We build end-of-line packing equipment for food and household goods, and want our own four-axis palletizing robot arm with a carton gripper.
Our customers stack these cartons by hand today. We expect to sell 60 robots a year.

1. Carry 120 kg at the tool flange, gripper included. The flange must be ISO 9409-1-125-6-M10, so that our other grippers fit.
2. The gripper takes one carton at a time, 380 x 200 x 340 mm high and up to 25 kg, from a conveyor 750 mm high with 50 mm rollers at 75 mm pitch.
3. Place cartons upright anywhere from 1.25 to 2.3 m from the robot's axis, on 1200 mm square pallets 150 mm high, in stacks up to 2.0 m.
4. Swing through at least 270 degrees, for a pallet on either side of the infeed and a reject place.
5. Stack 500 cartons an hour, two shifts a day.
6. Set each carton down within 3 mm of its place.
7. If power or air fails, neither the arm nor the carton may drop.
8. Stand on a plain concrete floor, with a base inside a 2.2 m square, under a 3.5 m ceiling. Complete mass at most 1300 kg, for our forklift.
9. Supply: 380 V, 5.8 kW of motors, and air at 6 bar. The control cabinet is a separate purchase.
10. Cardboard dust is everywhere. Parts that wear out early must be changed on site without taking the robot apart.
11. The maker is a steel fabrication and machining shop. It can't pay for casting patterns or injection moulds, and its one long milling table is shared with other work.
12. Cost to build: at most 30,000 euros, without the cabinet.

The designer's answer:

**Straight moves from two short slides**

Most moves are straight: up off the rollers, out over the pallet, down. The load weighs 120 x 9.81 = 1180 N and may hang 2.3 m out.

A jointed arm with a motor at shoulder and elbow must hold 1180 x 2.3 = 2.7 kN m at the shoulder before its own weight counts. That takes two reducers larger than the waist's, which the cost aim won't bear. A gantry over both pallets would span at least 2.4 m, and its legs can't stand inside a 2.2 m square.

I choose a pantograph. The front arm's foot rides a horizontal slide and the rear arm's foot a vertical one. The front arm is 1300 long between pins, the forearm 1500 with a tail of 300. Both feet and the wrist stay in line, so the wrist moves 6 times the reach slide and 5 times the lift slide, each independently. Travels of 250 and 460 give 1500 out and 2300 up. A longer tail would ease the forces but need taller columns; a shorter one would magnify every error further.

The tool axis then works from 1103 to 2603 mm, and the carton's base can rise to 2040 mm.

**The load pulls the lift slide up**

The payload pulls the rear foot upward with 5 x 1180 = 5.9 kN. With the arm's own weight I estimate 13.0 kN at worst. A 2 kW servo gives 9.6 N m; through a 72:28 belt and a 10 mm lead that is 9.6 x 2.57 x 628 x 0.9 = 13.9 kN. The margin is thin, but a balancer would add mass and a wearing part.

The screw is 40 mm, rated 72 kN. Three of its four angular-contact bearings take the pull, at the lower end, so the screw works in tension. The motor's 16 N m brake holds 26 kN through the belt. If the belt breaks, a 32 N m brake on the screw itself holds 20 kN.

The reach slide doesn't lift the payload. It pushes 6 x 120 x 5 = 3.6 kN to accelerate it at 5 m/s², plus the arm. A 1.5 kW servo, 44:28 belt and 32 mm screw give 6.4 kN rated and 19 kN peak. The front plate takes that thrust in both directions, so it is 28 mm thick and stands on both rail beds.

Both slides run on size 35 rails with four blocks each, and have polyurethane buffers at both ends.

**A waist that carries its cables**

A preloaded slewing ring of 620 mm carries the turret. A gear and pinion at its rim would be simple, but 0.1 mm of backlash at 300 mm radius is 0.8 mm at 2.3 m. I use a hollow cycloidal reducer of 36.75:1 behind a 4:1 belt, giving 840 N m rated and 2500 N m peak.

Ring and reducer each have bearings, which would fight over the centre. So the reducer's slow shaft is held by an 8 mm steel torque arm. Its 20 mm wide link carries 2500 / 0.21 = 11.9 kN, or 74 MPa before bending (I estimate 200 MPa with it, to be tested), and gives in the other directions.

Cables and air pass through the reducer's 44 mm bore and hang in a loop below. The waist turns 165 degrees either way. Beyond that, a dog meets a soft steel bar, which bends in a runaway and can be renewed from inside the pedestal.

**Arms, pins and a level wrist**

The arms are 130 mm square aluminium tube with a 10 mm wall. With 1 kN sideways at the tool, an upright arm is twisted by 1.66 kN m: 1.66e6 / (2 x 120² x 10) = 6 MPa. Thin steel tube would match the weight, but the forks are milled from solid blocks, and in steel those would be heavy and slow to cut. The butt welds lie in plain tube, away from the crotches. The forearm is a welded box of laser-cut sides and rolled strips.

High and far out, the elbow pin carries nearly nine times the payload, about 10 kN. I double that for the arm's weight and acceleration. All six main pivots share one kit: a 40 mm pin, two 32008 taper roller bearings, lip seals against the dust, and a sleeve that sets the preload. The front arm's foot has a second pair of bearings, in the lugs that carry its pin.

A fifth motor could keep the wrist level, but two rods and a plate on the elbow do it without a drive. The payload hangs 160 mm ahead of the wrist pivot: 188 N m. Braking at 5 m/s² with its centre 300 mm below the flange adds 271 N m. At the rear rod's shortest lever, 110 mm, that is 4.2 kN. A 30 x 3 tube 1300 mm between pins buckles at about 29 kN.

A 750 W servo and a 50:1 gearbox turn the flange with 110 N m, in a crossed roller bearing.

**Taking cartons off rollers**

Suction would depend on the carton's skin and on the dust, so two rubber-faced jaws squeeze the carton. The rear jaw closes on its end stop and locks there; the front one presses with 980 N. If it opened 40 mm, on gussets reaching 8 mm below the carton's top, it would need a gap of 75 mm beside a carton already placed. So it opens 30 mm and its gussets end 7 mm above the top, which leaves 30 + 10 of jaw + 3 of pad = 43 mm. Six fingers, 16 mm wide, dip into the 25 mm gaps between the rollers and reach under the carton's edge. Before release they draw back behind the jaw's face.

**Making and building it**

At 60 a year, plate cut by laser or plasma, sawn sections and welding need no patterns. The pedestal, turntable and turret are stress relieved before milling, and the turret's rail, housing and motor seats are cut in one fixture to save time on the long table. The turret's cover is two thermoformed ABS halves.

Motors, screws, rails, bearings, reducers and cylinders are bought. The frame and pedestal go up first, then ring, turntable and turret with its lift drive. Slides with the rear rod, arms, wrist, front rod and gripper follow, then cables and shells. The waist belt comes out through a hatch in the deck once the lines are unplugged at the turret.

**Against the brief**

1. Payload: not shown yet. The lift has only 13.9 kN against an estimated 13.0, so its load has to be summed from the pieces' weights, and the motor's heating is to be tested. If it falls short, the lift needs a larger belt ratio or a balancer. Flange: met in its six M10 on 125 mm, its 80 mm recess and its 10 mm pin hole. A pin fixed in the flange would ask a hole to suit it of every other gripper, so ours carries the pin in its own disc. The pin's 12 mm shank is shut in by the flange's face, its head fits the 10 mm hole, and the hole stays free for the others.
2. Carton: size and rollers met, with 4.5 mm beside each finger. Conveyor height: met, as the tool face is then at 750 + 600 = 1350 mm and works from 340 to 2640. Grip on 25 kg is to be tested.
3. Range: met in reach and height, with one gap. In the bottom layer, over the floor frame's arms, the comb side can't face the robot nearer than about 1.34 m. The controller bars that zone and the gripper must be turned. Right next to a carton already placed, the range is missed: the open front jaw needs 43 mm, and I allow 50 for placing errors and bulging sides, which thins the stacking pattern. Five rows of 200 mm then fit across a pallet (5 x 200 + 4 x 50 = 1200 mm) instead of six. Six leave no room for any jaw: can the buyer's customers live with five?
4. Swing: met, 330 degrees.
5. Rate: not shown yet. At 2.3 m, 80 kg of carton and gripper is 423 kg m², and I allow 400 for arm and turret. With 1050 N m, or 825 rms over 7.2 s, a quarter turn takes 2.2 s. Two of them leave 2.8 of the 7.2 s allowed for gripping, releasing and the lifts that can't overlap the swing, which is tight. The model's demonstration spends 4.2 s outside its swings and leaves out the straight drop over the next carton, so more than 1.4 s must still be won by overlapping or shortening strokes. Two shifts: not shown. At 8000 cartons a day, the life of screws and bearings and the fatigue of the arms' welds have to be calculated.
6. Placing: to be tested. I estimate that 10 kN moves the lift pivot 0.2 mm, which is 1 mm at the wrist. That is the price of the 5:1 ratio. I also expect the levelling plate to let the flange tip 0.07 degrees under full load, or 0.9 mm at the carton's base.
7. Failure: the arm is met by its brakes, but the carton is missed. The valves stay as set and a check valve keeps the air, but the front jaw relies on trapped air, so its holding time is to be tested. Since that air leaks away in the end, the front cylinder must also get a rod lock that a spring closes when the pressure drops. It adds length and weight to the gripper. Its room between the front jaw and the valves, the new runs of tubes and switch cables, and the line for the air that frees it have to be worked out, and its grip on a carton that yields is to be tested.
8. Base 1950 mm and highest point about 3.15 m: met. Floor: the feet have holes for eight M20 anchors, but the pull on these and the concrete they need are still to be worked out. Mass: met, 1085 kg by budget; a tally of the pieces comes nearer 1150, still inside.
9. Supply: met, 5.75 kW of motors, and air at 6 bar.
10. Dust: to be tested. The main pivots and screw bearings are sealed, though the lugs at the front arm's foot have only a narrow gap as a seal on their inner sides, and the rod ends and the yoke's bushes are open. Belt changes: met, with the shells off. For the rod ends, the bushes and the glued jaw pads, a way to change them on site has yet to be laid down.
11. Shop: met, no castings or injection moulds. The hours that turret and arms take on the long table must be planned for 60 a year.
12. Cost: not costed; bought parts and shop hours must be priced against the 30,000 euros before release. The shared pivot kit, the passive levelling and the welded frames serve it.

The model that follows doesn't yet have the rod lock named under 7. That holds up its release, and so does the question under 3, since closer rows would need another kind of gripper.

design.py (build123d, millimetres) builds the pieces and their assembly, and ends with product, the parts list, where each made piece names the folder of its shop programs. Part 1 of 5:

FILE: design.py
"""Four-axis palletizing robot, 120 kg: a pantograph on two ball-screw slides, on a slewing ring, with a carton clamp."""

import math
from contextlib import contextmanager
from functools import cache

from build123d import *


def along(point, length, angle):
    return point[0] + length * math.cos(math.radians(angle)), point[1] + length * math.sin(math.radians(angle))


def bearing_of(a, b):
    return math.degrees(math.atan2(b[1] - a[1], b[0] - a[0]))


def ring(d, count, start=0):
    return [along((0, 0), d / 2, start + 360 * k / count) for k in range(count)]


def grid(xs, ys):
    return [(x, y) for x in xs for y in ys]


def pair(half, middle=0):
    return middle - half, middle + half


def row(pitch, count, middle=0):
    return [middle + pitch * (k - (count - 1) / 2) for k in range(count)]


def clipped(half, corner):
    """A square with its corners cut off."""
    a = half - corner
    return [(half, -a), (half, a), (a, half), (-a, half), (-half, a), (-half, -a), (-a, -half), (a, -half)]


def tangent(centre, r, point, side):
    """Where a line from the point touches the circle."""
    return along(centre, r, bearing_of(centre, point) + side * math.degrees(math.acos(r / math.dist(centre, point))))


# ---------------------------------------------------------------- threads
PITCH = {3: 0.5, 4: 0.7, 5: 0.8, 6: 1, 8: 1.25, 10: 1.5, 12: 1.75, 16: 2, 20: 2.5}
CLEAR = {3: 3.4, 4: 4.5, 5: 5.5, 6: 6.6, 8: 9, 10: 11, 12: 13.5, 16: 17.5, 20: 22}
HEAD = {3: 5.5, 4: 7, 5: 8.5, 6: 10, 8: 13, 10: 16, 12: 18, 16: 24, 20: 30}
SINK = {4: 8, 5: 10, 6: 11, 8: 15, 10: 18, 12: 20}
KEY = {3: 2.5, 4: 3, 5: 4, 6: 5, 8: 6, 10: 8, 12: 10, 16: 14, 20: 17}
WASHER = {10: (20, 10.5, 2), 16: (30, 17, 3), 20: (37, 21, 3)}  # ISO 7089: outside, bore, thickness
LEAD_IN = 0.5  # chamfer at bores, spigots and pins
SLIP = 0.03  # play of a pin in a reamed hole
EDGE_BREAK = 0.4  # milled off the cut edges that a hand meets, before the paint; undrawn
BRUSHED = 0.25  # the same on bent sheet, which is brushed
DIAMOND_HOLE, DIAMOND_SEAT, DOWEL_SEAT = 8, 14, 12  # the shank fills a blind hole of 10, and the face round the smaller hole shuts it in
PIN_POSITION = 0.06  # the zone for the axes of two pins' holes that lie far apart
DIAMOND_SHANK, DIAMOND_HEAD, DIAMOND_LAND, DIAMOND_FLANKS = (10.01, DIAMOND_SEAT), (DIAMOND_HOLE - 0.04, 8), 2, 60  # its head takes up 0.08 either way in the pins' distance

# ---------------------------------------------------------------- linkage, as (x, z); the arm points to -x
TAIL, FORE, UPPER = 300, 1500, 1300  # C to E, E to F, D to E
HEEL = UPPER * TAIL / FORE  # A to B
PIN_A, PIN_D = (245, 1444), (15, 1452)  # on the lift and the reach slide
REACH, LIFT, OVERTRAVEL = (-32, 218), (-200, 260), 3  # working travel forward and downward, and the way on to the buffers
REACH_ENDS, LIFT_ENDS = ((a - OVERTRAVEL, b + OVERTRAVEL) for a, b in (REACH, LIFT))
WAIST_TURN, WAIST_SWING, WRIST_SWING = 12, 165, 180
SPAN = math.dist(PIN_A, PIN_D)
ARM_ANGLE = bearing_of(PIN_A, PIN_D) - math.degrees(math.acos((SPAN**2 + HEEL**2 - TAIL**2) / (2 * SPAN * HEEL)))
PIN_B = along(PIN_A, HEEL, ARM_ANGLE)
FORE_ANGLE = bearing_of(PIN_D, PIN_B)
PIN_E = along(PIN_D, UPPER, ARM_ANGLE)
PIN_C, PIN_F = along(PIN_E, TAIL, FORE_ANGLE), along(PIN_E, -FORE, FORE_ANGLE)
FRONT_CRANK, REAR_CRANK = along((0, 0), 245, 136.5), along((0, 0), 195, 33)  # the levelling rods' pins, from E, F and D
TOOL_AHEAD = 160

# ---------------------------------------------------------------- floor frame
FRAME_HALF, FRAME_REACH = 425, 975
BEAM_H, BEAM_W, BEAM_T = 160, 63, 7
POST, POST_T, FOOT, FOOT_T, FOOT_H, PAD_T = 80, 6, 60, 5, 80, 20
FRAME_TOP = FOOT_H + BEAM_H
SOLE, SOLE_T, ANCHOR_AT = (140, 80), 10, 70  # plates under the feet, for M20 floor anchors
POST_AT = FRAME_HALF - POST / 2
AIR_X, AIR_Z, AIR_OUT, AIR_PITCH = -128, 222, 60, 84  # the air unit on the front beam
AIR_SCREWS = grid(pair(22), [-22])

# ---------------------------------------------------------------- pedestal
BASE_HALF, BASE_CLIP, BASE_T, BASE_BOLT = 435, 40, 30, 378
BASE_HOLE = clipped(315, 105)
BASE_Z = FRAME_TOP + PAD_T
PED_HALF, PED_CLIP, PED_H, TOP_T = 360, 115, 510, 42
RING_STOCK = 3  # milled off the top plate, the turntable and its hub, once they are welded and stress relieved
PED_Z = BASE_Z + BASE_T
PED_TOP = PED_Z + PED_H
WALL_T, WALL_R, WALL_H, WALL_WINDOW = 10, 12, PED_H - TOP_T, (380, 360)
PANEL_T, PANEL_R, PANEL_GAP, PANEL_SEAM = 2, 2, 2, 1
PANEL_ROWS = row(140, 4, WALL_H / 2)
PANEL_SPOTS = grid(row(210, 3), [PANEL_ROWS[0], PANEL_ROWS[-1]])
SEAM_SPOTS = grid([19], PANEL_ROWS)
SOCKET_D, SOCKET_SPOTS = 40, grid(pair(60), [150])  # power and signal sockets at the back
EARTH_AT = (160, 331)  # the earth screw, inside on the base plate
HARNESS_Y, HARNESS_DROP, HARNESS_LOOP = 170, 140, 115  # the harness's fixed gland, from the axis and under the top plate, and the radius of its slack loop
BRACKET_W, BRACKET_T, BRACKET_X, BRACKET_SCREWS = 90, 5, (-135, -85, 50), grid([-118], pair(28))

# ---------------------------------------------------------------- waist
SLEW_OD, SLEW_RACE, SLEW_ID, SLEW_H, SLEW_STEP = 620, 520, 420, 62, 10
SLEW_OUTER, SLEW_INNER, SLEW_DOWELS = ring(584, 20, 9), ring(456, 16, 11.25), ring(584, 2)
NIPPLES = [5, 95, 185, 275]
DISC_D, DISC_T = 490, 27
TOP_DRAINS, DRAIN_D = grid(pair(190), pair(130)), 8.5
DISC_DOWELS, DISC_DRAINS = ring(456, 2), ring(290, 4, 45)  # a dowel and a diamond pin centre it on the slewing ring
DISC_Z = PED_TOP + SLEW_H + SLEW_STEP
HUB_D, HUB_T, HUB_H = 380, 20, 90
HUB_NOTCH, HUB_NOTCH_H, HUB_NOTCHES = 26, 55, pair(52, 180)  # in degrees; for a hand at the belt and the motor's pulley
HUB_SCREWS = [along((0, 0), (HUB_D - HUB_T) / 2, a + b) for a in (0, 180) for b in (-30, -15, 0, 15, 30, 90)]
HUB_DOWELS = ring(HUB_D - HUB_T, 2, 105)
HUB_HOLDS = ring(HUB_D - HUB_T, 6, 30)  # these cores go right through, and hold the ring while it is faced
RV_RATIO, RV_PILOT, RV_SPIGOT, RV_PIPE, RV_BORE = 36.75, 70, 200, 50, 44  # hollow cycloidal reducer
RV_SLOW, RV_CASE, RV_INPUT = ring(130, 8, 22.5), ring(228, 12, 15), ring(86, 6)
FLEX_T, FLEX_HUB, FLEX_GAP = 8, 166, 6  # the reducer's torque arm, and its room in the top plate
FLEX_Y, FLEX_W, FLEX_TIP, FLEX_LINK, FLEX_FOOT = -210, 20, -125, (-75, 70), (145, -135)  # its link lies along x, from the arm's tip to the foot
FLEX_SCREWS, FLEX_DOWELS = [(85, -150), (107, -177), (125, -198)], [(85, -205), (130, -150)]
STOP_R, STOP_D, STOP_TIP, STOP_SLEEVE, STOP_SHOULDER = 165, 50, 36, (46, 30), 18  # the waist's stop; heights from the pedestal's top
STOP_BLOCK, STOP_LOW, STOP_CHEEK_T, STOP_SCREW_AT, STOP_SLOT = 90, -200, 15, 25, (70, 170)
DOG, DOG_LUG, DOG_H, DOG_AT, DOG_SCREWS = (65, 100, 21), 24, 47, 162.5, grid([147], pair(35))
ZONE_FROM, ZONE_TO = 85, 173  # degrees from home over which the cam covers a zone sensor: from a braking distance before the stop to beyond it
CAM_R, CAM_W, CAM_T, CAM_TAB, CAM_SCREWS = 123, 30, 5, 16, grid(pair(15, DOG_AT), [0])  # it passes inside the stop bar
WAIST_SENSORS, HOME_GAP = [(-STOP_R, 0)] + [along((0, 0), CAM_R, a) for a in pair((ZONE_FROM + ZONE_TO) / 2, 180)[::-1]], 4  # home, and the two zones
HATCH_D, HATCH_T, HATCH_X, HATCH_Y, GLAND_D = 216, 3, (-62, 115), 120, 63  # the waist's belt and pulley come out through the deck
HATCH_SCREWS = grid([-45], pair(110)) + grid([90], pair(80))

# ---------------------------------------------------------------- belts, motors and screws, all
BELT_PITCH, BELT_W, BELT_BACK, BELT_LAND, TOOTH_H = 5, 25, 1.2, 0.57, 1.9  # HTD 5M
MOTOR_TEETH = 28
BELTS = {"waist": (130, 112), "reach": (135, 44), "lift": (165, 72)}  # teeth of the belt, and of the driven pulley
PULLEY_OUT, PULLEY_L, END_WASHER = 26, 32, (30, 9, 4)  # from the motor's flange; a washer and a screw in the shaft's end keep each pulley on
BELT_SLACK, BELT_TIGHT = 10, 4  # how far a motor slides toward the other pulley, and away from it


def pitch_radius(teeth):
    return teeth * BELT_PITCH / (2 * math.pi)


def centres(belt, teeth):
    """The distance at which the belt is taut between the motor's pulley and one of so many teeth."""
    r1, r2, c = pitch_radius(MOTOR_TEETH), pitch_radius(teeth), belt * BELT_PITCH / 4
    for _ in range(20):
        a = math.asin((r2 - r1) / c)
        c = (belt * BELT_PITCH - math.pi * (r1 + r2) - 2 * a * (r2 - r1)) / (2 * math.cos(a))
    return c


MOTOR, MOTOR_SPIGOT, MOTOR_SHAFT, MOTOR_SHAFT_L, MOTOR_FLANGE = 130, 110, 22, 58, 12
MOTOR_SCREWS, MOTOR_L, LIFT_MOTOR_L = ring(145, 4, 45), 205, 230
MOTOR_PLATE, MOTOR_PLATE_T, MOTOR_PLATE_SCREWS = (130, 190), 10, grid(pair(40), pair(81))
LIFT_PLATE, LIFT_PLATE_SCREWS = (234, 130), grid(pair(92), pair(40))
JOURNAL, DRIVE_END, THRUST_OD, THRUST_W, THRUST_AT = 25, 20, 62, 15, -6  # heights from the milled face that carries the housing
HOUSING, HOUSING_FLANGE, HOUSING_FLANGE_T, HOUSING_SHOULDER, HOUSING_SCREWS = 84, 130, 12, 10, ring(110, 4, 45)
COVER_D, COVER_T, COVER_NIP, COVER_SCREWS = 86, 6, 1, ring(73, 6)  # four bearings may together be 0.5 narrow
JOURNAL_SHORT, RELIEF_D, RELIEF_W = 2, 22.7, 3  # the journal ends under the last inner ring, and the lock nut's thread runs out in a relief
BRAKE_D, BRAKE_H, BRAKE_SCREWS = 100, 52, grid(pair(31), pair(31))
REACH_SCREW = dict(d=32, lead=10, length=417, tail=0, bearings=2, nut=50, nut_l=80, flange=80, flange_t=12, flats=62, circle=65, holes=(-45, 0, 45), rated="34 kN")
LIFT_SCREW = dict(d=40, lead=10, length=715, tail=40, bearings=4, nut=63, nut_l=93, flange=93, flange_t=14, flats=70, circle=78, holes=(-45, -15, 15, 45), rated="72 kN, six circuits")  # three bearings in tandem take the pull
RAIL_35 = dict(w=34, h=29, pitch=80, m=8, sink=12, top=55, gap=7.5, block_w=70, block_l=112, spots=grid(pair(25), pair(25)), block_m=8, deep=12)
RAIL_25 = dict(w=23, h=22, pitch=60, m=6, sink=9, top=40, gap=5.5, block_w=48, block_l=105, spots=grid(pair(25), pair(17.5)), block_m=6, deep=8)
RAIL_15 = dict(w=15, h=15, pitch=60, m=4, sink=5.3, top=28, gap=4.3, block_w=34, block_l=61, spots=grid(pair(13), pair(13)), block_m=4, deep=6)
BUFFER_D, BUFFER_H, BUFFER_GIVES = 50, 40, 14  # two at each end of a slide; then it meets the heads of their screws
SENSOR_HOLE, SENSOR_GAP, SENSOR_AHEAD = 12.5, 4, 40  # a sensor sees the nut block pass, so far before the working travel ends


def housing_height(screw):
    return THRUST_AT + screw["bearings"] * THRUST_W + HOUSING_SHOULDER


# ---------------------------------------------------------------- turret frame and slides
DECK_T, FRONT_T, SEAT_STOCK = 16, 28, 2  # as milled after welding
BUFFER_SEAT, BUFFER_SUNK = BUFFER_D + 4, 10  # the front plate's buffers stand in recesses
DECK_Z = DISC_Z + DISC_T + HUB_H
DECK_TOP = DECK_Z + DECK_T
CARRIAGE_T, CARRIAGE_HALF, CARRIAGE_Y, REACH_BLOCKS = 19, 152, 178, 95  # ground from 20
BED_Z, BED_W, BED_T, BED_LIP, BED_L, REACH_RAIL_Y, REACH_RAIL_L = 1290, 60, 22, 3, 580, 140, 595
CARRIAGE_Z, REACH_Z = BED_Z + RAIL_35["top"], BED_Z - 20  # the screw lies low, for pivot B to pass over its end
REACH_NUT_X, REACH_NUT_L, REACH_NUT_W, REACH_NUT_DROP = -132, 60, 200, 35
REACH_NUT_DOWEL = (REACH_NUT_X + REACH_NUT_L / 2, 0)  # over the screw, so that it takes the thrust squarely
REACH_NUT_SCREWS = grid(pair(15, REACH_NUT_DOWEL[0]), pair(75))
FRONT_X = PIN_D[0] - REACH_ENDS[1] + REACH_NUT_X - BUFFER_H + BUFFER_SUNK
END_X = PIN_D[0] - REACH_ENDS[0] + REACH_NUT_X + REACH_NUT_L + BUFFER_H
END_T, END_HALF, END_SCREWS, END_LUG, REACH_BUFFERS = 20, 128, grid(pair(117), (-48, -24)), (30, 52, 25), grid(pair(72), [-10])
WEB_T, WEB_H, TIE_T = 10, BED_Z - BED_T - DECK_TOP, 12
WEB_Y = REACH_RAIL_Y - WEB_T / 2
REACH_SENSORS = grid((PIN_D[0] - REACH[1] + REACH_NUT_X + SENSOR_AHEAD, PIN_D[0] - REACH[0] + REACH_NUT_X + REACH_NUT_L - SENSOR_AHEAD), [REACH_Z - 22])
COUPLERS = [("Power", 23, (50, 1160)), ("Signal", 17, (100, 1160)), ("Signal", 17, (100, 1110)), ("Air", 16, (50, 1110))]  # the arm's four lines part at the left web
BRAKE_WAY, BRAKE_WAY_D = (100, 1200), 40
COLUMN_X, COLUMN_Y, COLUMN_W, COLUMN_D, COLUMN_T, COLUMN_CAP = 275, 238, 60, 80, 8, 12  # COLUMN_X is the rail's seat
RAIL_PAD_W, RAIL_PAD_T, RAIL_PAD_STOCK, RAIL_PAD_UP = 50, 17, 3, 20  # it ends above the deck, clear of the weld and for the cutter to run out
COLUMN_FRONT, COLUMN_IN = COLUMN_X - RAIL_PAD_T - COLUMN_D, COLUMN_Y - COLUMN_W / 2
BRACE_L, BRACE_BACK, BRACE_OUT, BRACE_H = 240, 44, 24, 290  # ahead of each column, a flat brace from the rail bed and a gusset on it take the fore and aft force of pivot A
LIFT_RAIL_L, LIFT_RAIL_Z, LIFT_BLOCKS = 760, 1410, pair(70, 5)
SLIDE_X, STOP_X = COLUMN_X + RAIL_35["top"], 340
SLIDE_LOW, SLIDE_HIGH, SLIDE_Y, SLIDE_NOTCH, SLIDE_SHOULDER = DECK_TOP + BUFFER_H + LIFT_ENDS[1] - PIN_A[1], 134, COLUMN_Y + 38, 15, 52
LIFT_AT, LOW_BUFFERS = (278, 149), grid([STOP_X], pair(90))
LIFT_NUT_W, LIFT_NUT_TOP, LIFT_NUT_H = 80, 10, 80
LIFT_NUT_SCREWS, LIFT_NUT_DOWELS = grid(pair(28), (-32, -58)), grid(pair(22), [-14])
LIFT_SENSOR_Y, LOW_SENSOR_Z, TOP_SENSOR_Z = 170, PIN_A[1] - LIFT[1] + LIFT_NUT_TOP - LIFT_NUT_H + SENSOR_AHEAD, PIN_A[1] - LIFT[0] + LIFT_NUT_TOP - SENSOR_AHEAD
STEADY_Z, STEADY_T, STEADY_HALF, STEADY_SCREWS = DECK_Z + LIFT_SCREW["length"] - 5, 25, 44, grid([COLUMN_FRONT + 20], pair(24, LIFT_AT[1]))
STEADY_SHELF_W, STEADY_SHELF_T = 45, 18
LIFT_STOP, LIFT_STOP_Z, LIFT_STOP_SCREWS, LIFT_STOP_DOWEL = (85, 50, 80), PIN_A[1] - LIFT_ENDS[0] + SLIDE_HIGH + BUFFER_H, (33, 66), 14
COLUMN_H = LIFT_STOP_Z + LIFT_STOP[2] - DECK_TOP
TONGUE_R, TONGUE_DROP, TONGUE_SCREWS, TONGUE_DOWELS = 55, 100, grid(pair(40), (-5, -82)), grid([0], (-20, -70))
LUG_Y, LUG_T, LUG_R, LUG_SCREWS, LUG_DOWELS = 94, 36, 55, pair(20), pair(44)  # a dowel and a diamond pin in each lug hold the seats of pivot D in line
CLIP_AT, CLIP_T, CLIP_D, CLIP_OUT = (-25, -142), 2, 24, 24
HORN_T, HORN_FOOT, HORN_SCREWS = 15, (45, 150), (57, 95, 138)
WAIST_MOTOR = (-centres(*BELTS["waist"]), 0)
REACH_MOTOR = along((0, 0), centres(*BELTS["reach"]), 201)  # across and up from the screw
LIFT_MOTOR = along(LIFT_AT, centres(*BELTS["lift"]), 157)
DECK_OUTLINE = [(FRONT_X - FRONT_T, -155), (-200, -155), (-80, -205), (150, -280), (300, -280), (370, -120), (370, 200), (300, 280), (170, 280), (135, 320), (-105, 320), (-105, 205), (-200, 155), (FRONT_X - FRONT_T, 155)]
ARM_T, ARM_W, HANGER_Y, HANGER_OUT = 10, 60, 305, 330  # outriggers for the shells
HANGERS = [(-130, 1240), (218, 1150), (218, 1640)]
HANGER_L, HANGER_UP, HANGER_T = 80, 60, 8
SENSOR_PLUGS, TRUNK_PLUG = grid(row(18, 4), [22]), (0, -22)
BOARD, BOARD_HOLES, BOARD_AT = (100, 70), grid(pair(45), pair(30)), (-115, 1110)

# ---------------------------------------------------------------- arms
TUBE, TUBE_T, TUBE_R, PLUG_T = 130, 10, 6, 8  # wall
CHEEK_T, CHEEK_BEVEL, WELD_GROOVE = 25, 50, 6  # the grooves along the laps and round the stubs are filled by the weld
FORK = TUBE / 2 + CHEEK_T
ELBOW_CHEEK, ELBOW_SLOT, ELBOW_CORNER = 320, 290, 35  # from the pin to the foot of the fork's bevel, and to its crotch
TAIL_CHEEK, TAIL_SLOT = 275, 215  # the front arm's foot has the same fork
CROTCH_R, BLEND_R, FORK_STUB, BUTT_GROOVE = 45, 25, 45, TUBE_T - 2  # the stub takes the butt weld out into the plain tube; its bead is left undrawn
FORK_SPIGOT, FORK_POCKET, FORK_FLOOR, VENT = 12, 96, 32, 11  # the spigot centres the tube and backs the weld
HEEL_CHEEK, HEEL_SLOT = 790, 620
FORE_W, SIDE_T, STRIP_T = 120, 8, 6
BOSS_D, BOSS_SPIGOT, BOSS_L = 104, 88, 128
BOSS_IN = FORE_W - 2 * SIDE_T
STRIP_AT = (BOSS_D + STRIP_T) / 2
HUMP = grid((1290, 1590), [160])
FORE_TOP = [tangent((0, 0), STRIP_AT, HUMP[0], 1), *HUMP, tangent((FORE + TAIL, 0), STRIP_AT, HUMP[1], -1)]
FORE_BELLY = [tangent((0, 0), STRIP_AT, (190, -38), -1), (190, -38), (1330, -38), (1440, -STRIP_AT), (FORE + TAIL, -STRIP_AT)]
HUMP_R, BELLY_R = 250, 60
PIN, PIN_HEAD, PIN_HEAD_T = 40, 50, 6
TAPER_OD, TAPER_T, TAPER_CUP, TAPER_AT, SHOULDER_D = 68, 19, 14.5, 35, 58  # 32008 bearings
CUP_SEAT = TAPER_OD - 0.04  # P7
SEAL_T, SHIM_T, GREASE_AT = 8, 1, 28  # DIN 988 shims, picked to measure; grease leaves a pin so far from the boss's middle
SPACER_L = TUBE / 2 - TAPER_AT - TAPER_T - SHIM_T
LUG_SEAT = FORK + SHIM_T + SPACER_L
FOOT_PIN = LUG_SEAT + TAPER_T + SPACER_L

# ---------------------------------------------------------------- levelling
LEVEL_Y, LEVEL_T, LEVEL_HUB, LEVEL_HUB_Y, LEVEL_TIP, LEVEL_HOLE, LEVEL_CAP_T = 140, 25, 100, 94, 25, 58, 5
LEVEL_SCREWS, LEVEL_BEARING, LEVEL_SEAT = ring(84, 6), 15, TAPER_OD - 0.02  # N7
LEVEL_WINDOW, LEVEL_WINDOW_R = [(-102, 113), (0, 84), (94, 83)], 6  # its upper edge, and its corners
LEVEL_SPACER = (LEVEL_Y - FORK) / 2 - LEVEL_BEARING
ROD_D, ROD_T, FRONT_ROD_Y, REAR_ROD_Y = 30, 3, 90, 122
EYE_BORE, EYE_BALL, EYE_L, EYE_THREAD = 20, 25, 77, 33  # female rod end, M20 x 1.5
STUD_L, STUD_OUT, COLLAR, JAM_T = 42, 16, 10, 10
YOKE_Y, YOKE_LEG, YOKE_T, YOKE_IN, YOKE_L, YOKE_PIN, YOKE_STEM, YOKE_BUSH = 92, 18, 40, 112, 140, 25, 16, 28
YOKE_HEAD_AT = YOKE_Y + YOKE_LEG + 2
ROD_PIN_HEAD, ROD_PIN_T = 32, 6
PIN_KEY, PIN_SOCKET, PIN_PILOT = 10, 7, (9.8, 10)  # a hexagon socket holds each pin while its nut is turned; the pilot hole takes the broach's chips

# ---------------------------------------------------------------- wrist; heights from the tool face
TOOL_DROP, TOOL_D, TOOL_T = 152, 260, 20
TOOL_AT = (PIN_F[0] - TOOL_AHEAD, 0, PIN_F[1] - TOOL_DROP)
TOOL_SCREWS, TOOL_SPIGOT = ring(176, 12, 15), 6
ISO_D, ISO_SCREWS, ISO_DOWEL, ISO_PILOT, ISO_DEEP = 160, ring(125, 6, 30), (62.5, 0), 80, 8  # ISO 9409-1-125-6-M10
TOOL_PIN_HOLE, TOOL_PIN_SHANK, TOOL_PIN_HEAD = 12, (12.01, DIAMOND_SEAT), (9.96, 8)  # the gripper brings the pin, and the flange's hole of 10 stays free for others
NECK_D, FLANGE_T, NECK_Z, FLOOR_Z, FLOOR_T, FLOOR_L = 150, 20, 42, 80, 40, 160
CROSS_ID, CROSS_OD, CROSS_T, CROSS_Z, CROSS_INNER, CROSS_OUTER = 55, 120, 15, 52, ring(65, 8, 22.5), ring(105, 8, 22.5)
WRIST_SEAL, NECK_SPIGOT = (100, 125, 8), (120, 3)
LOCK_D, LOCK_Z, LOCK_L, LOCK_NUT, LOCK_ROOM = 35, 66, 22, (30, 8), 44  # the keyless bush on the gearbox's shaft, and room for its spanner
NECK_SCREWS = [along((0, 0), 68, a + b) for a in (0, 180) for b in (-35, 0, 35)]
GEAR_D, GEAR_L, GEAR_Z, GEAR_PILOT, GEAR_SHAFT, GEAR_SCREWS, GEAR_RATIO = 80, 100, 98, 60, 20, ring(70, 4, 45), 50
SMALL_MOTOR, SMALL_MOTOR_L, SMALL_SCREWS = 80, 150, ring(90, 4, 45)
WRIST_FRONT, WRIST_FRONT_T, WRIST_FRONT_H, WRIST_NOSE, WRIST_EAR, WRIST_NECK = TOOL_AHEAD + FLOOR_L / 2, 8, 105, 42, 26, 2
WRIST_SCREWS, FRONT_SCREWS = row(42, 4), grid(pair(TUBE / 2 + CHEEK_T / 2), (12, 52, 92))
WRIST_SCREW_Z, WRIST_CLIPS = 28, grid((3, 63), [72])
WRIST_DOWELS, WRIST_DOWEL_Z = pair(42), 12  # blind, from inside

# ---------------------------------------------------------------- shells
SHELL_Z, SHELL_T, SHELL_R, SHELL_HALF = 925, 4, 16, 360
SLOT_HALF, REAR_SLOT_Z, FRONT_SLOT_Z = 150, 575, 445
SHELL_FACETS = [  # three corners of each: x, out from the seam, up from the lower edge
    [(0, SHELL_HALF, 205), (100, SHELL_HALF, 205), (0, SHELL_HALF, 810)],  # flank
    [(462, SHELL_HALF, 205), (-260, SHELL_HALF, 205), (417, 340, 0)],
    [(390, SHELL_HALF, 810), (-40, SHELL_HALF, 810), (330, 305, 1000)],
    [(524, 0, 205), (508, 300, 205), (428, 0, 0)],  # back
    [(524, 0, 205), (524, 0, 430), (508, 300, 205)],
    [(524, 0, 430), (508, 300, 430), (451, 0, 810)],
    [(451, 0, 810), (435, 300, 810), (390, 0, 1000)],
    [(508, 300, 205), (462, SHELL_HALF, 205), (417, 340, 0)],  # rear bevel
    [(508, 300, 205), (508, 300, 430), (462, SHELL_HALF, 205)],
    [(508, 300, 430), (462, SHELL_HALF, 430), (435, 300, 810)],
    [(435, 300, 810), (389, SHELL_HALF, 810), (381, 260, 1000)],
    [(0, 0, 1014), (100, 0, 1014), (0, 300, 998)],  # top
    [(-491, 0, 205), (-475, 300, 205), (-398, 0, 0)],  # front
    [(-491, 0, 205), (-491, 0, 595), (-475, 300, 205)],
    [(-491, 0, 595), (-470, 300, 595), (-200, 0, 872)],
    [(-200, 0, 872), (-177, 300, 872), (-33, 0, 1006)],
    [(-475, 300, 205), (-260, SHELL_HALF, 205), (-387, 320, 0)],  # front bevel
    [(-475, 300, 205), (-475, 300, 595), (-260, SHELL_HALF, 205)],
    [(-475, 300, 595), (-260, SHELL_HALF, 600), (-177, 300, 872)],
]

# ---------------------------------------------------------------- carton clamp; heights from the tool face, downward
TOP_PLATE, TOP_PLATE_T = (470, 420), 10
PROFILE_W, PROFILE_H, PROFILE_L, SLOT, SLOT_LIP, END_CAP_T = 45, 90, 560, 10, 4, 4
PROFILE_Y = (TOP_PLATE[1] - PROFILE_W) / 2
PROFILE_SCREWS = grid((-215, -185, -85, -20, 20, 85, 185, 215), pair(PROFILE_Y))
JAW_RAIL_L, JAW_AT, JAW_OPEN = 520, 147, 50
JAW_SQUEEZE = 20  # the stroke that the front jaw has left when it meets the carton, so that it opens only 30 toward the next one; the rear jaw closes on its end stop, and is locked there
BEAM_Z = -TOP_PLATE_T - PROFILE_H - RAIL_25["top"]
JAW_BEAM, JAW_BEAM_T = (80, 430), 18
CARTON = (200, 380, 340)
JAW_W, JAW_H, JAW_T, JAW_WINDOW = 390, 440, 10, (270, 190)
JAW_PAD = (380, 330, 3)  # rubber, between jaw and carton
JAW_TOP = BEAM_Z - JAW_BEAM_T
GUSSET_Y, GUSSET_W, GUSSET_H, GUSSET_T, GUSSET_DOWN, GUSSET_OUT = 153, 62, 95, 15, (35, 75), (16, 46)  # they end above the tops of the cartons
CYLINDER_Y, CYLINDER_Z, CYLINDER_X, CYLINDER, CYLINDER_L, CYLINDER_SCREWS = 110, -70, 90, 75, 171, grid(pair(28.25), pair(28.25))  # ISO 15552, bore 63
CYLINDER_CAP, CYLINDER_COLLAR, CYLINDER_PORT, END_LOCK, ROD_THREAD = 40.5, (45, 27), 24, (24, 18), 32
MOUNT_W, MOUNT_T, MOUNT_SCREWS, JAW_LUG_W = 80, 20, pair(20), 60
UPRIGHT_Y, UPRIGHT, UPRIGHT_TOP, UPRIGHT_L, UPRIGHT_SCREWS = 180, (45, 30), 120, 160, (145, 255)
SHELF_T, SHELF_D, RAM_X, RAM, RAM_L, RAM_SCREWS, COMB_DROP = 8, 110, 60, 64, 56, grid(pair(25), pair(25)), 20
COMB_RAIL_Y, COMB_RAIL_L, COMB_RAIL_AT, COMB_BLOCK_AT = 150, 140, 320, 337
CARRIER_T, CARRIER_R, CARRIER_AT, CARRIER_D, CARRIER_EAR = 5, 5, 305, 150, 60
PUSHER, PUSHER_AT, PUSHER_SCREWS, PUSHER_PLATE, COMB_BACK = (95, 190, 64), 80, grid(pair(25), pair(60)), grid(pair(60), pair(16)), 50
COMB_T, COMB_R, COMB_X, COMB_REACH, COMB_SLIT, COMB_SPINE = 4, 4, 12, 44, 30, 20  # drawn back, its fingers lie 6 behind the jaw's face
COMB_TEETH, COMB_TOOTH = 6, (16, 75)  # width and pitch, to dip between conveyor rollers of 50 at 75
VALVE_SCREWS, VALVES = grid((35, 125), [-35]), row(24, 4)  # comb ram, comb pusher, rear jaw, front jaw


# ================================================================ features that many pieces share
UP = (Align.CENTER, Align.CENTER, Align.MIN)
DOWN = (Align.CENTER, Align.CENTER, Align.MAX)


def top(z):
    return Plane.XY.offset(z)


def under(z=0):
    """A face that looks down; its second coordinate runs along -y."""
    return Plane((0, 0, z), (1, 0, 0), (0, 0, -1))


def flank(origin, x, out):
    return Plane(origin, x, out)


def drill(face, spots, d, depth):
    with Locations(face), Locations(*spots):
        Cylinder(d / 2, depth, align=DOWN, mode=Mode.SUBTRACT)


def tap(face, spots, m, depth):
    """A blind thread, with its core drilled three pitches deeper."""
    drill(face, spots, m, depth)
    drill(face, spots, round(m - PITCH[m] + 0.01, 1), depth + 3 * PITCH[m])


def counterbore(face, spots, m, depth, sunk=None):
    drill(face, spots, CLEAR[m], depth)
    drill(face, spots, SINK[m], sunk or m + 1)


def locator_holes(face, spots, depth):
    """Reamed, for a dowel and for a diamond pin's head."""
    for spot, d in zip(spots, (10, DIAMOND_HOLE)):
        drill(face, [spot], d, depth)


def lead_in(face, spots, d, size=LEAD_IN):
    with Locations(face), Locations(*spots):
        Cone(d / 2, d / 2 + size, size, align=DOWN, mode=Mode.SUBTRACT)


def countersink(face, spots, m, depth):
    drill(face, spots, CLEAR[m], depth)
    lead_in(face, spots, CLEAR[m], (2.24 * m - CLEAR[m]) / 2)


def bore(face, spots, d, depth):
    drill(face, spots, d, depth)
    lead_in(face, spots, d)


def outline(points, r=0):
    with BuildSketch(mode=Mode.PRIVATE) as sketch:
        turn = sum(a[0] * b[1] - a[1] * b[0] for a, b in zip(points, [*points[1:], points[0]]))
        Polygon(*(points if turn > 0 else points[::-1]), align=None)
        if r:
            fillet(sketch.vertices(), r)
    return sketch.sketch


def turned(*points):
    """A half section of (diameter, z) corners, to revolve about z."""
    return Plane.XZ * outline([(d / 2, z) for d, z in points])


def bent(points, t, r):
    """The section of a sheet whose middle runs through the points, with inside radius r."""
    with BuildSketch(mode=Mode.PRIVATE) as sketch:
        with BuildLine():
            FilletPolyline(*points, radius=r + t / 2)
        trace(line_width=t)
    return sketch.sketch


def outward(points, by):
    """The open polyline moved to its left."""
    ways = [bearing_of(a, b) for a, b in zip(points, points[1:])]
    return [along(p, by / math.cos(math.radians(b - a) / 2), (a + b) / 2 + 90) for p, a, b in zip(points, ways[:1] + ways, ways + ways[-1:])]


def square_edges(part):
    """The edges at which two faces meet at an angle."""
    normals = {}
    for face in part.faces():
        for edge in face.edges():
            normals.setdefault(edge, []).append(face.normal_at(edge @ 0.5))
    return [edge for edge, sides in normals.items() if sides[0].dot(sides[-1]) < 0.9]


def box_section(w, h, t, r):
    with BuildSketch(mode=Mode.PRIVATE) as sketch:
        RectangleRounded(w, h, r)
        if r > t:
            RectangleRounded(w - 2 * t, h - 2 * t, r - t, mode=Mode.SUBTRACT)
        else:
            Rectangle(w - 2 * t, h - 2 * t, mode=Mode.SUBTRACT)
    return sketch.sketch


def sleeve(od, bore_d, length, edge=0.3):
    with BuildPart() as part:
        Cylinder(od / 2, length, align=UP)
        Hole(bore_d / 2)
        if edge:
            chamfer(part.edges().filter_by(GeomType.CIRCLE), edge)
    return part.part


# ================================================================ floor frame
def frame_beam(length, start=False, end=False):
    """A channel along x with its back on y = 0; start and end are mitred."""
    with BuildPart() as beam:
        with BuildSketch(Plane.YZ):
            Rectangle(BEAM_W, BEAM_H, align=(Align.MIN, Align.CENTER))
            with Locations((BEAM_T, 0)):
                Rectangle(BEAM_W, BEAM_H - 2 * BEAM_T, align=(Align.MIN, Align.CENTER), mode=Mode.SUBTRACT)
        extrude(amount=length)
        if start:
            split(bisect_by=Plane((0, 0, 0), z_dir=(1, -1, 0)))
        if end:
            split(bisect_by=Plane((length, 0, 0), z_dir=(-1, -1, 0)))
    return beam.part


def make_inner_beam():
    return frame_beam(2 * (FRAME_HALF - POST))


def make_air_beam():
    with BuildPart() as beam:
        add(make_inner_beam())
        drill(flank((FRAME_HALF - POST + AIR_X, 0, AIR_Z - FOOT_H - BEAM_H / 2), (1, 0, 0), (0, -1, 0)), AIR_SCREWS, 6, BEAM_T)
    return beam.part


def make_outer_beam():
    return frame_beam(FRAME_REACH - FRAME_HALF, end=True)


def make_end_beam():
    return frame_beam(2 * FRAME_HALF, True, True)


def make_frame_post():
    with BuildPart() as post:
        extrude(box_section(POST, POST, POST_T, POST_T), FRAME_TOP)
    return post.part


def make_frame_foot():  # under the outer corners
    with BuildPart() as foot:
        extrude(box_section(FOOT, FOOT, FOOT_T, FOOT_T), FOOT_H - SOLE_T)
    return foot.part


def make_sole_plate():
    with BuildPart() as plate:
        with BuildSketch(), Locations(((SOLE[0] - SOLE[1]) / 2, 0)):
            RectangleRounded(*SOLE, 8)
        extrude(amount=SOLE_T)
        drill(top(SOLE_T), [(ANCHOR_AT, 0)], CLEAR[20], SOLE_T)
    return plate.part


def make_frame_pad():
    with BuildPart() as pad:
        extrude(outline(clipped(POST / 2, 10)), PAD_T)
        drill(top(PAD_T), [(BASE_BOLT - POST_AT,) * 2], 20, PAD_T)
    return pad.part


# ================================================================ pedestal
SEAM_AT = (2 * PED_HALF - PED_CLIP) / math.sqrt(2)  # from the axis to a clipped corner


def side_line(inset, gap=0):
    """One side of the pedestal in plan, from the middle of one clipped corner to the next."""
    half, seam = PED_HALF - inset, SEAM_AT - inset
    corner, end = seam * math.sqrt(2) - half, along(along((0, 0), seam, -45), gap, 225)
    return [(-end[0], end[1]), (-corner, -half), (corner, -half), end]


def side_faces(inset):
    """The flat of a side and its two wings, each with its screws."""
    wings = [(flank((*along((0, 0), SEAM_AT - inset, -90 + 45 * s), 0), (1, s, 0), (s, -1, 0)), [(-s * u, z) for u, z in SEAM_SPOTS]) for s in (-1, 1)]
    return [(flank((0, inset - PED_HALF, 0), (1, 0, 0), (0, -1, 0)), PANEL_SPOTS), *wings]


def make_base_plate():
    with BuildPart() as plate:
        extrude(outline(clipped(BASE_HALF, BASE_CLIP), 10), BASE_T)
        extrude(outline(BASE_HOLE, 30), BASE_T, mode=Mode.SUBTRACT)
        drill(top(BASE_T), grid(pair(BASE_BOLT), pair(BASE_BOLT)), CLEAR[20], BASE_T)
        tap(top(BASE_T), [EARTH_AT], 6, 13)
    return plate.part


WALL_LINE, PANEL_LINE = side_line(PANEL_T + WALL_T / 2), side_line(PANEL_T / 2, PANEL_SEAM / 2)


def make_pedestal_wall():
    with BuildPart() as wall:
        extrude(bent(WALL_LINE, WALL_T, WALL_R), WALL_H, dir=(0, 0, 1))
        with BuildSketch(side_faces(PANEL_T)[0][0]), Locations((0, WALL_H / 2)):
            RectangleRounded(*WALL_WINDOW, 40)
        extrude(amount=-WALL_T, mode=Mode.SUBTRACT)
        for face, spots in side_faces(PANEL_T):
            drill(face, spots, 6, WALL_T)
    return wall.part


def make_panel():
    with BuildPart() as panel:
        extrude(top(PANEL_GAP) * bent(PANEL_LINE, PANEL_T, PANEL_R), WALL_H - 2 * PANEL_GAP, dir=(0, 0, 1))
        chamfer(square_edges(panel), BRUSHED)
        for face, spots in side_faces(0):
            drill(face, spots, 7.5, PANEL_T)
    return panel.part


def make_socket_panel():
    with BuildPart() as panel:
        add(make_panel())
        drill(side_faces(0)[0][0], SOCKET_SPOTS, SOCKET_D + 0.5, PANEL_T)
    return panel.part


def flex_arm(gap=0):
    """The free part of the flex plate: its hub, its arm, and the link up to the foot."""
    r, near, far = FLEX_HUB / 2 + gap, FLEX_Y + FLEX_W / 2, FLEX_Y - FLEX_W / 2 - gap
    tip, crotch = (FLEX_TIP - gap, FLEX_Y + 5), (10, -130) if gap else (FLEX_LINK[0], near)
    with BuildSketch(mode=Mode.PRIVATE) as sketch:
        Circle(r)
        add(outline([tangent((0, 0), r, tip, -1), tip, (FLEX_TIP + 12, far), (FLEX_LINK[1], far), (FLEX_LINK[1], near + 3 * gap), crotch, tangent((0, 0), r, crotch, 1)]))
        fillet(sketch.vertices().filter_by(lambda v: v.Y < -r and (gap or v.X < FLEX_LINK[1])), 8)
    return sketch.sketch


def make_top_plate():
    with BuildPart() as plate:
        with BuildSketch():
            add(outline(clipped(PED_HALF, PED_CLIP), 4))
            add(flex_arm(FLEX_GAP), mode=Mode.SUBTRACT)
            with Locations((STOP_R - 5, 0)):  # room for the stop bar to bend
                RectangleRounded(*STOP_SLOT, 25, mode=Mode.SUBTRACT)
        extrude(amount=TOP_T)
        face = top(TOP_T)
        drill(face, SLEW_DOWELS, 10, DIAMOND_SEAT)
        drill(face, FLEX_DOWELS, 10, 18)
        drill(face, SLEW_OUTER, 16, TOP_T)
        drill(face, FLEX_SCREWS, CLEAR[10], TOP_T)
        drill(face, WAIST_SENSORS, SENSOR_HOLE, TOP_T)
        drill(face, TOP_DRAINS, DRAIN_D, TOP_T)
        tap(under(), moved(BRACKET_SCREWS, (0, -HARNESS_Y)), 8, 18)
    return plate.part


def make_flex_plate():
    """A torque arm whose slender link takes push and pull only. It gives sideways, up and down and in tilt, so the slewing ring alone centres and carries the turret."""
    root, far, (x, y) = FLEX_LINK[1], FLEX_Y - FLEX_W / 2, FLEX_FOOT
    with BuildPart() as plate:
        with BuildSketch() as sketch:
            add(flex_arm())
            add(outline([(root, y), (root, far), (x - 27, far), (x, far + 20), (x, y)]))
            fillet(sketch.vertices().filter_by(lambda v: v.X > root - 1 and -FLEX_HUB / 2 > v.Y and (v.X, v.Y) != (root, far)), 8)
        extrude(amount=FLEX_T)
        face = top(FLEX_T)
        drill(face, [(0, 0)], RV_PILOT + 0.3, FLEX_T)
        drill(face, RV_SLOW, CLEAR[12], FLEX_T)
        drill(face, FLEX_SCREWS + FLEX_DOWELS, 10, FLEX_T)
    return plate.part


BRACKET_LINE = [(BRACKET_X[0], -BRACKET_T / 2), (BRACKET_X[1], -BRACKET_T / 2), (BRACKET_X[1], -HARNESS_DROP - BRACKET_T / 2), (BRACKET_X[2], -HARNESS_DROP - BRACKET_T / 2)]


def make_harness_bracket():
    """Hangs under the top plate at y = 0, and carries the gland that holds the harness's fixed end."""
    with BuildPart() as bracket:
        extrude(bent(BRACKET_LINE, BRACKET_T, BRACKET_T), BRACKET_W / 2, both=True)
        face = flank((0, 0, 0), (1, 0, 0), (0, 1, 0))
        drill(face, BRACKET_SCREWS, CLEAR[8], BRACKET_T)
        drill(face.offset(-HARNESS_DROP), [(0, 0)], GLAND_D + 0.5, BRACKET_T)
    return bracket.part


def make_stop_cheek():  # hangs the stop block under the top plate
    low, high = STOP_BLOCK / 2, -STOP_LOW - TOP_T
    with BuildPart() as plate:
        extrude(outline([(-low - 7, 0), (low + 7, 0), (100, high), (-100, high)]), STOP_CHEEK_T)
    return plate.part


def make_stop_block():
    with BuildPart() as block:
        Box(STOP_BLOCK, STOP_BLOCK, STOP_BLOCK, align=UP)
        bore(under(), [(0, 0)], STOP_D, STOP_BLOCK)
        drill(flank((0, STOP_BLOCK / 2, STOP_SCREW_AT), (1, 0, 0), (0, 1, 0)), [(0, 0)], 10, STOP_BLOCK / 2)
    return block.part


def make_stop_bar():
    """Bears the drive's peak torque. In a runaway it yields at 51 kN, takes 3.1 kJ in 21 degrees, and is renewed from inside the pedestal."""
    d, shoulder, end = STOP_D - 0.2, STOP_SHOULDER - STOP_LOW, STOP_SHOULDER - STOP_LOW + STOP_SLEEVE[1]
    with BuildPart() as bar:
        revolve(turned((0, 0), (d - 2, 0), (d, 1), (d, shoulder - 1), (d - 2, shoulder), (STOP_TIP, shoulder), (STOP_TIP, end - 1), (STOP_TIP - 2, end), (0, end)), Axis.Z)
        drill(flank((0, d / 2, STOP_SCREW_AT), (1, 0, 0), (0, 1, 0)), [(0, 0)], CLEAR[10], d)
    return bar.part


# ================================================================ turntable
def make_turntable():
    """z = 0 is the milled seat of the slewing ring and of the reducer."""
    with BuildPart() as disc:
        Cylinder(DISC_D / 2, DISC_T, align=UP)
        face = top(DISC_T)
        bore(under(), [(0, 0)], RV_SPIGOT, DISC_T)
        drill(under(), DISC_DOWELS, 10, DIAMOND_SEAT)
        drill(face, SLEW_INNER, CLEAR[12], DISC_T)
        drill(face, RV_CASE, CLEAR[10], DISC_T)
        drill(face, [(-x, y) for x, y in DOG_SCREWS], CLEAR[16], DISC_T)
        drill(face, DISC_DRAINS, DRAIN_D, DISC_T)
    return disc.part

def make_turntable_hub():
    with BuildPart() as hub:
        Cylinder(HUB_D / 2, HUB_H, align=UP)
        Hole(HUB_D / 2 - HUB_T)
        for angle in HUB_NOTCHES:
            extrude(top(HUB_H - HUB_NOTCH_H) * outline([(0, 0), *[along((0, 0), HUB_D, a) for a in pair(HUB_NOTCH / 2, angle)]]), HUB_NOTCH_H, mode=Mode.SUBTRACT)
        tap(top(HUB_H), HUB_SCREWS, 10, 22)
        drill(top(HUB_H), HUB_HOLDS, 10 - PITCH[10], HUB_H)
        drill(top(HUB_H), HUB_DOWELS, 10, DIAMOND_SEAT)
    return hub.part


def make_stop_dog():  # its foot lies under the turntable at z = 0
    with BuildPart() as dog:
        with Locations((DOG_AT, 0, 0)):
            Box(*DOG, align=UP)
            Box(DOG[0], DOG_LUG, DOG_H, align=UP)
        drill(top(DOG[2]), DOG_SCREWS, 16, DOG[2])
        tap(top(DOG_H), CAM_SCREWS, 5, 13)
    return dog.part


def make_zone_cam():
    """Screwed under the dog's lug by its tab, which the home sensor sees."""
    half = (ZONE_TO - ZONE_FROM) / 2
    with BuildPart() as cam:
        with BuildSketch() as sketch:
            Circle(CAM_R + CAM_W / 2)
            Circle(CAM_R - CAM_W / 2, mode=Mode.SUBTRACT)
            add(outline([(0, 0), *[along((0, 0), 2 * CAM_R, a) for a in pair(half)]]), mode=Mode.INTERSECT)
            with Locations((CAM_R, 0)):
                Rectangle(DOG_AT + DOG[0] / 2 - CAM_R, CAM_TAB, align=(Align.MIN, Align.CENTER))
            fillet(sketch.vertices(), 3)
        extrude(amount=CAM_T)
        countersink(top(CAM_T), CAM_SCREWS, 5, CAM_T)
    return cam.part


# ================================================================ turret frame
def moved(spots, by):
    return [(x + by[0], y + by[1]) for x, y in spots]


def swapped(spots):
    return [(y, x) for x, y in spots]


def rail_spots(rail, length, middle=0):
    return grid(row(rail["pitch"], int((length - 18) // rail["pitch"]) + 1, middle), [0])


MOTOR_ROOM, SLOT_L, SLOT_AT = MOTOR / 2 + 1, BELT_SLACK + BELT_TIGHT, (BELT_SLACK - BELT_TIGHT) / 2


def make_deck():
    """Its underside is milled flat for the hub, the lift screw's housing and the lift motor's plate."""
    with BuildPart() as deck:
        with BuildSketch():
            add(outline(DECK_OUTLINE, 8))
            Circle(HATCH_D / 2, mode=Mode.SUBTRACT)
            with Locations((WAIST_MOTOR[0] - BELT_TIGHT, 0)):
                Circle(31, mode=Mode.SUBTRACT)
                Rectangle(-WAIST_MOTOR[0], 62, align=(Align.MIN, Align.CENTER), mode=Mode.SUBTRACT)
            with Locations((LIFT_MOTOR[0] + SLOT_AT, LIFT_MOTOR[1] - MOTOR_ROOM)):
                RectangleRounded(2 * MOTOR_ROOM + SLOT_L, 200, 6, align=(Align.CENTER, Align.MIN), mode=Mode.SUBTRACT)
            with Locations((-285, 0)):
                RectangleRounded(120, 200, 25, mode=Mode.SUBTRACT)
        extrude(amount=DECK_T)
        face = top(DECK_T)
        bore(under(), [(LIFT_AT[0], -LIFT_AT[1])], HOUSING, DECK_T)
        countersink(face, HUB_SCREWS, 10, DECK_T)
        locator_holes(face, HUB_DOWELS, DECK_T)
        drill(face, moved(MOTOR_PLATE_SCREWS, WAIST_MOTOR) + moved(LIFT_PLATE_SCREWS, LIFT_MOTOR), 8, DECK_T)
        drill(face, moved(HOUSING_SCREWS, LIFT_AT), 10, DECK_T)
        drill(face, HATCH_SCREWS, 6, DECK_T)
        drill(face, LOW_BUFFERS, 12, DECK_T)
    return deck.part


def make_belt_hatch():
    """Covers the waist's belt, and carries the gland that turns the harness with the turret."""
    with BuildPart() as hatch:
        extrude(outline([(HATCH_X[0], -HATCH_Y), (HATCH_X[1], -HATCH_Y), (HATCH_X[1], HATCH_Y), (HATCH_X[0], HATCH_Y)], 10), HATCH_T)
        drill(top(HATCH_T), [(0, 0)], GLAND_D + 0.5, HATCH_T)
        drill(top(HATCH_T), HATCH_SCREWS, 7, HATCH_T)
    return hatch.part


def web_plate(holes):
    """From the front plate backward, and from the deck up; holes: places in the turret, and their diameter."""
    with BuildPart() as web:
        with BuildSketch():
            Rectangle(BED_L, WEB_H, align=Align.MIN)
            with Locations((115, WEB_H / 2)):
                RectangleRounded(150, 160, 30, mode=Mode.SUBTRACT)
        extrude(amount=WEB_T)
        for spots, d in holes:
            drill(top(WEB_T), moved(spots, (-FRONT_X, -DECK_TOP)), d, WEB_T)
    return web.part


def make_side_web():
    return web_plate([(REACH_SENSORS, SENSOR_HOLE), (moved(BOARD_HOLES, BOARD_AT), 3), ([BRAKE_WAY], BRAKE_WAY_D)])


def make_coupler_web():
    return web_plate([([spot], m + 0.5) for _, m, spot in COUPLERS])


def make_rail_bed():
    with BuildPart() as bed:
        with Locations((0, 0, -BED_T)):
            Box(BED_L, BED_W, BED_T + BED_LIP, align=UP)
        with Locations((0, BED_W / 2 - RAIL_35["w"] / 2, 0)):  # the rail's seat, against a shoulder
            Box(BED_L, BED_W, BED_LIP, align=UP, mode=Mode.SUBTRACT)
        tap(top(0), rail_spots(RAIL_35, REACH_RAIL_L), 8, 15)
    return bed.part


def make_front_plate():
    """Across the turret, about the reach screw; its first coordinate runs along y, and its milled front lies on z = 0."""
    low, side, wing = DECK_TOP - REACH_Z, 152, REACH_MOTOR[0] - 60
    high, foot = BED_Z - 5 - REACH_Z, REACH_RAIL_Y - 25  # under the rails' seats, for their cutter to run out; the hump stands on both beds
    room = MOTOR_ROOM + 2  # for the torch's bevel
    with BuildPart() as plate:
        with BuildSketch():
            add(outline([(-side, low), (side, low), (side, -60), (175, -30), (175, high), (foot, high), (50, 66), (-50, 66), (-foot, high), (wing, high), (wing, REACH_MOTOR[1] - 97), (-side, -215)], 5))
            with Locations((REACH_MOTOR[0] + room + BELT_SLACK, REACH_MOTOR[1])):
                RectangleRounded(200, 2 * room, 6, align=(Align.MAX, Align.CENTER), mode=Mode.SUBTRACT)
            with Locations((0, -155)):
                RectangleRounded(200, 160, 30, mode=Mode.SUBTRACT)
        extrude(amount=FRONT_T)
        face = top(FRONT_T)
        bore(under(), [(0, 0)], HOUSING, FRONT_T)
        drill(face, HOUSING_SCREWS, 10, FRONT_T)
        drill(face, moved(MOTOR_PLATE_SCREWS, REACH_MOTOR), 8, FRONT_T)
        drill(face, REACH_BUFFERS, 12, FRONT_T)
        drill(face, REACH_BUFFERS, BUFFER_SEAT, BUFFER_SUNK)
    return plate.part


def make_column_tie():
    """From the web outward; the right one holds the lift's lower sensor."""
    with BuildPart() as tie:
        Box(COLUMN_Y - WEB_Y - WEB_T, WEB_H, TIE_T, align=Align.MIN)
        drill(top(TIE_T), [(LIFT_SENSOR_Y - WEB_Y - WEB_T, LOW_SENSOR_Z - DECK_TOP)], SENSOR_HOLE, TIE_T)
    return tie.part


def make_column_brace():
    """Lies on the tie, along the rail bed's flank and round the column's inner front corner, which is the origin."""
    bed = REACH_RAIL_Y + BED_W / 2 - COLUMN_IN
    with BuildPart() as brace:
        with BuildSketch() as sketch:
            add(outline([(-BRACE_L - 60, bed), (BRACE_BACK, bed), (BRACE_BACK, 0), (0, 0), (0, BRACE_OUT), (-BRACE_L - 10, BRACE_OUT), (-BRACE_L - 60, bed + 10)]))
            fillet(sketch.vertices().sort_by_distance((0, 0))[0], COLUMN_T)
        extrude(amount=TIE_T)
    return brace.part


def make_column_gusset():
    """Stands on the brace, against the column's front."""
    with BuildPart() as gusset:
        extrude(outline([(0, 0), (0, BRACE_H), (-10, BRACE_H), (-BRACE_L, 10), (-BRACE_L, 0)]), TIE_T)
    return gusset.part


def make_sensor_tab():
    with BuildPart() as tab:
        with BuildSketch(), Locations((-20, 0)):
            RectangleRounded(COLUMN_Y - LIFT_SENSOR_Y + 20, 40, 5, align=(Align.MIN, Align.CENTER))
        extrude(amount=TIE_T)
        drill(top(TIE_T), [(0, 0)], SENSOR_HOLE, TIE_T)
    return tab.part


def make_column():
    with BuildPart() as column:
        extrude(box_section(COLUMN_D, COLUMN_W, COLUMN_T, COLUMN_T), COLUMN_H)
    return column.part


def make_rail_pad():
    """Up the column's back; x is the height above the deck, and the seat lies on z = 0."""
    with BuildPart() as pad:
        with Locations((RAIL_PAD_UP, 0, 0)):
            Box(COLUMN_H - RAIL_PAD_UP, RAIL_PAD_W, RAIL_PAD_T, align=(Align.MIN, Align.CENTER, Align.MAX))
        drill(top(0), rail_spots(RAIL_35, LIFT_RAIL_L, LIFT_RAIL_Z - DECK_TOP), 8, RAIL_PAD_T)
        drill(top(0), grid([LIFT_STOP_Z - DECK_TOP + z for z in LIFT_STOP_SCREWS], [0]), 12, RAIL_PAD_T)
        drill(top(0), [(LIFT_STOP_Z - DECK_TOP + LIFT_STOP_DOWEL, 0)], 10, RAIL_PAD_T)
    return pad.part


def make_lift_stop():
    """On each column above its rail; the two hold the slide against the whole pull of arm and load."""
    with BuildPart() as stop:
        Box(*LIFT_STOP, align=(Align.MIN, Align.CENTER, Align.MIN))
        drill(Plane.YZ.offset(LIFT_STOP[0]), grid([0], LIFT_STOP_SCREWS), CLEAR[12], LIFT_STOP[0])
        drill(flank((0, 0, 0), (0, 0, 1), (-1, 0, 0)), [(LIFT_STOP_DOWEL, 0)], 10, 17)
        tap(under(), [(STOP_X - COLUMN_X, 0)], 12, 19)
    return stop.part


def make_column_cap():  # tapped for an eye bolt, by which the bare turret is lifted
    with BuildPart() as cap:
        with BuildSketch():
            RectangleRounded(COLUMN_D - 8, COLUMN_W - 8, 6)
        extrude(amount=COLUMN_CAP)
        Hole(6)
    return cap.part


def outrigger(root):
    with BuildPart() as arm:
        Box(HANGER_OUT - root, ARM_W, ARM_T, align=(Align.MIN, Align.CENTER, Align.MAX))
        drill(top(0), [(HANGER_Y - root, 0)], 10.5, ARM_T)
    return arm.part


def make_long_outrigger():
    return outrigger(WEB_Y + WEB_T)


def make_short_outrigger():
    return outrigger(COLUMN_Y + COLUMN_W / 2)


# ================================================================ drives
def motor_plate(size, spots):
    """The other pulley lies toward +x."""
    with BuildPart() as plate:
        with BuildSketch():
            RectangleRounded(*size, 8)
            with Locations(*moved(spots, (-SLOT_AT, 0))):
                SlotCenterToCenter(SLOT_L, CLEAR[8], mode=Mode.SUBTRACT)
        extrude(amount=MOTOR_PLATE_T)
        bore(top(MOTOR_PLATE_T), [(0, 0)], MOTOR_SPIGOT, MOTOR_PLATE_T)
        drill(top(MOTOR_PLATE_T), MOTOR_SCREWS, 8, MOTOR_PLATE_T)
    return plate.part


def make_motor_plate():
    return motor_plate(MOTOR_PLATE, MOTOR_PLATE_SCREWS)


def make_lift_motor_plate():
    return motor_plate(LIFT_PLATE, LIFT_PLATE_SCREWS)


def bearing_housing(screw):
    """A cartridge: its body is the pilot in the frame, and its flange lies under z = 0."""
    d, low, high = HOUSING - SLIP, -HOUSING_FLANGE_T, housing_height(screw)
    with BuildPart() as housing:
        revolve(turned((0, low), (HOUSING_FLANGE - 1, low), (HOUSING_FLANGE, low + LEAD_IN), (HOUSING_FLANGE, 0), (d, 0), (d, high - 1), (d - 2, high), (0, high)), Axis.Z)
        bore(under(low), [(0, 0)], THRUST_OD, high - HOUSING_SHOULDER - low)
        drill(top(high), [(0, 0)], 52, HOUSING_SHOULDER)
        drill(top(0), HOUSING_SCREWS, CLEAR[10], HOUSING_FLANGE_T)
        tap(under(low), COVER_SCREWS, 5, 12)
    return housing.part


def make_reach_bearing_housing():
    return bearing_housing(REACH_SCREW)


def make_lift_bearing_housing():
    return bearing_housing(LIFT_SCREW)


COVER_H = THRUST_AT + HOUSING_FLANGE_T + COVER_NIP + COVER_T


def make_bearing_cover():
    """Its spigot ends on z = 0 and nips the outer rings, while its flange stands clear of the housing."""
    d, seat = THRUST_OD - 0.1, COVER_H - COVER_T
    with BuildPart() as cover:
        revolve(turned((50, 0), (d - 1, 0), (d, LEAD_IN), (d, seat), (COVER_D, seat), (COVER_D, COVER_H - LEAD_IN), (COVER_D - 1, COVER_H), (50, COVER_H)), Axis.Z)
        countersink(top(COVER_H), COVER_SCREWS, 5, COVER_T)
    return cover.part


def make_end_lug():
    """Welded inside each web; x runs inward from it, y up from the reach screw."""
    spots = [(WEB_Y - y, z) for y, z in END_SCREWS if y > 0]
    with BuildPart() as lug:
        with Locations((0, (spots[0][1] + spots[1][1]) / 2, 0)):
            Box(*END_LUG, align=(Align.MIN, Align.CENTER, Align.CENTER))
        drill(top(END_LUG[2] / 2), spots, 10, END_LUG[2])
    return lug.part
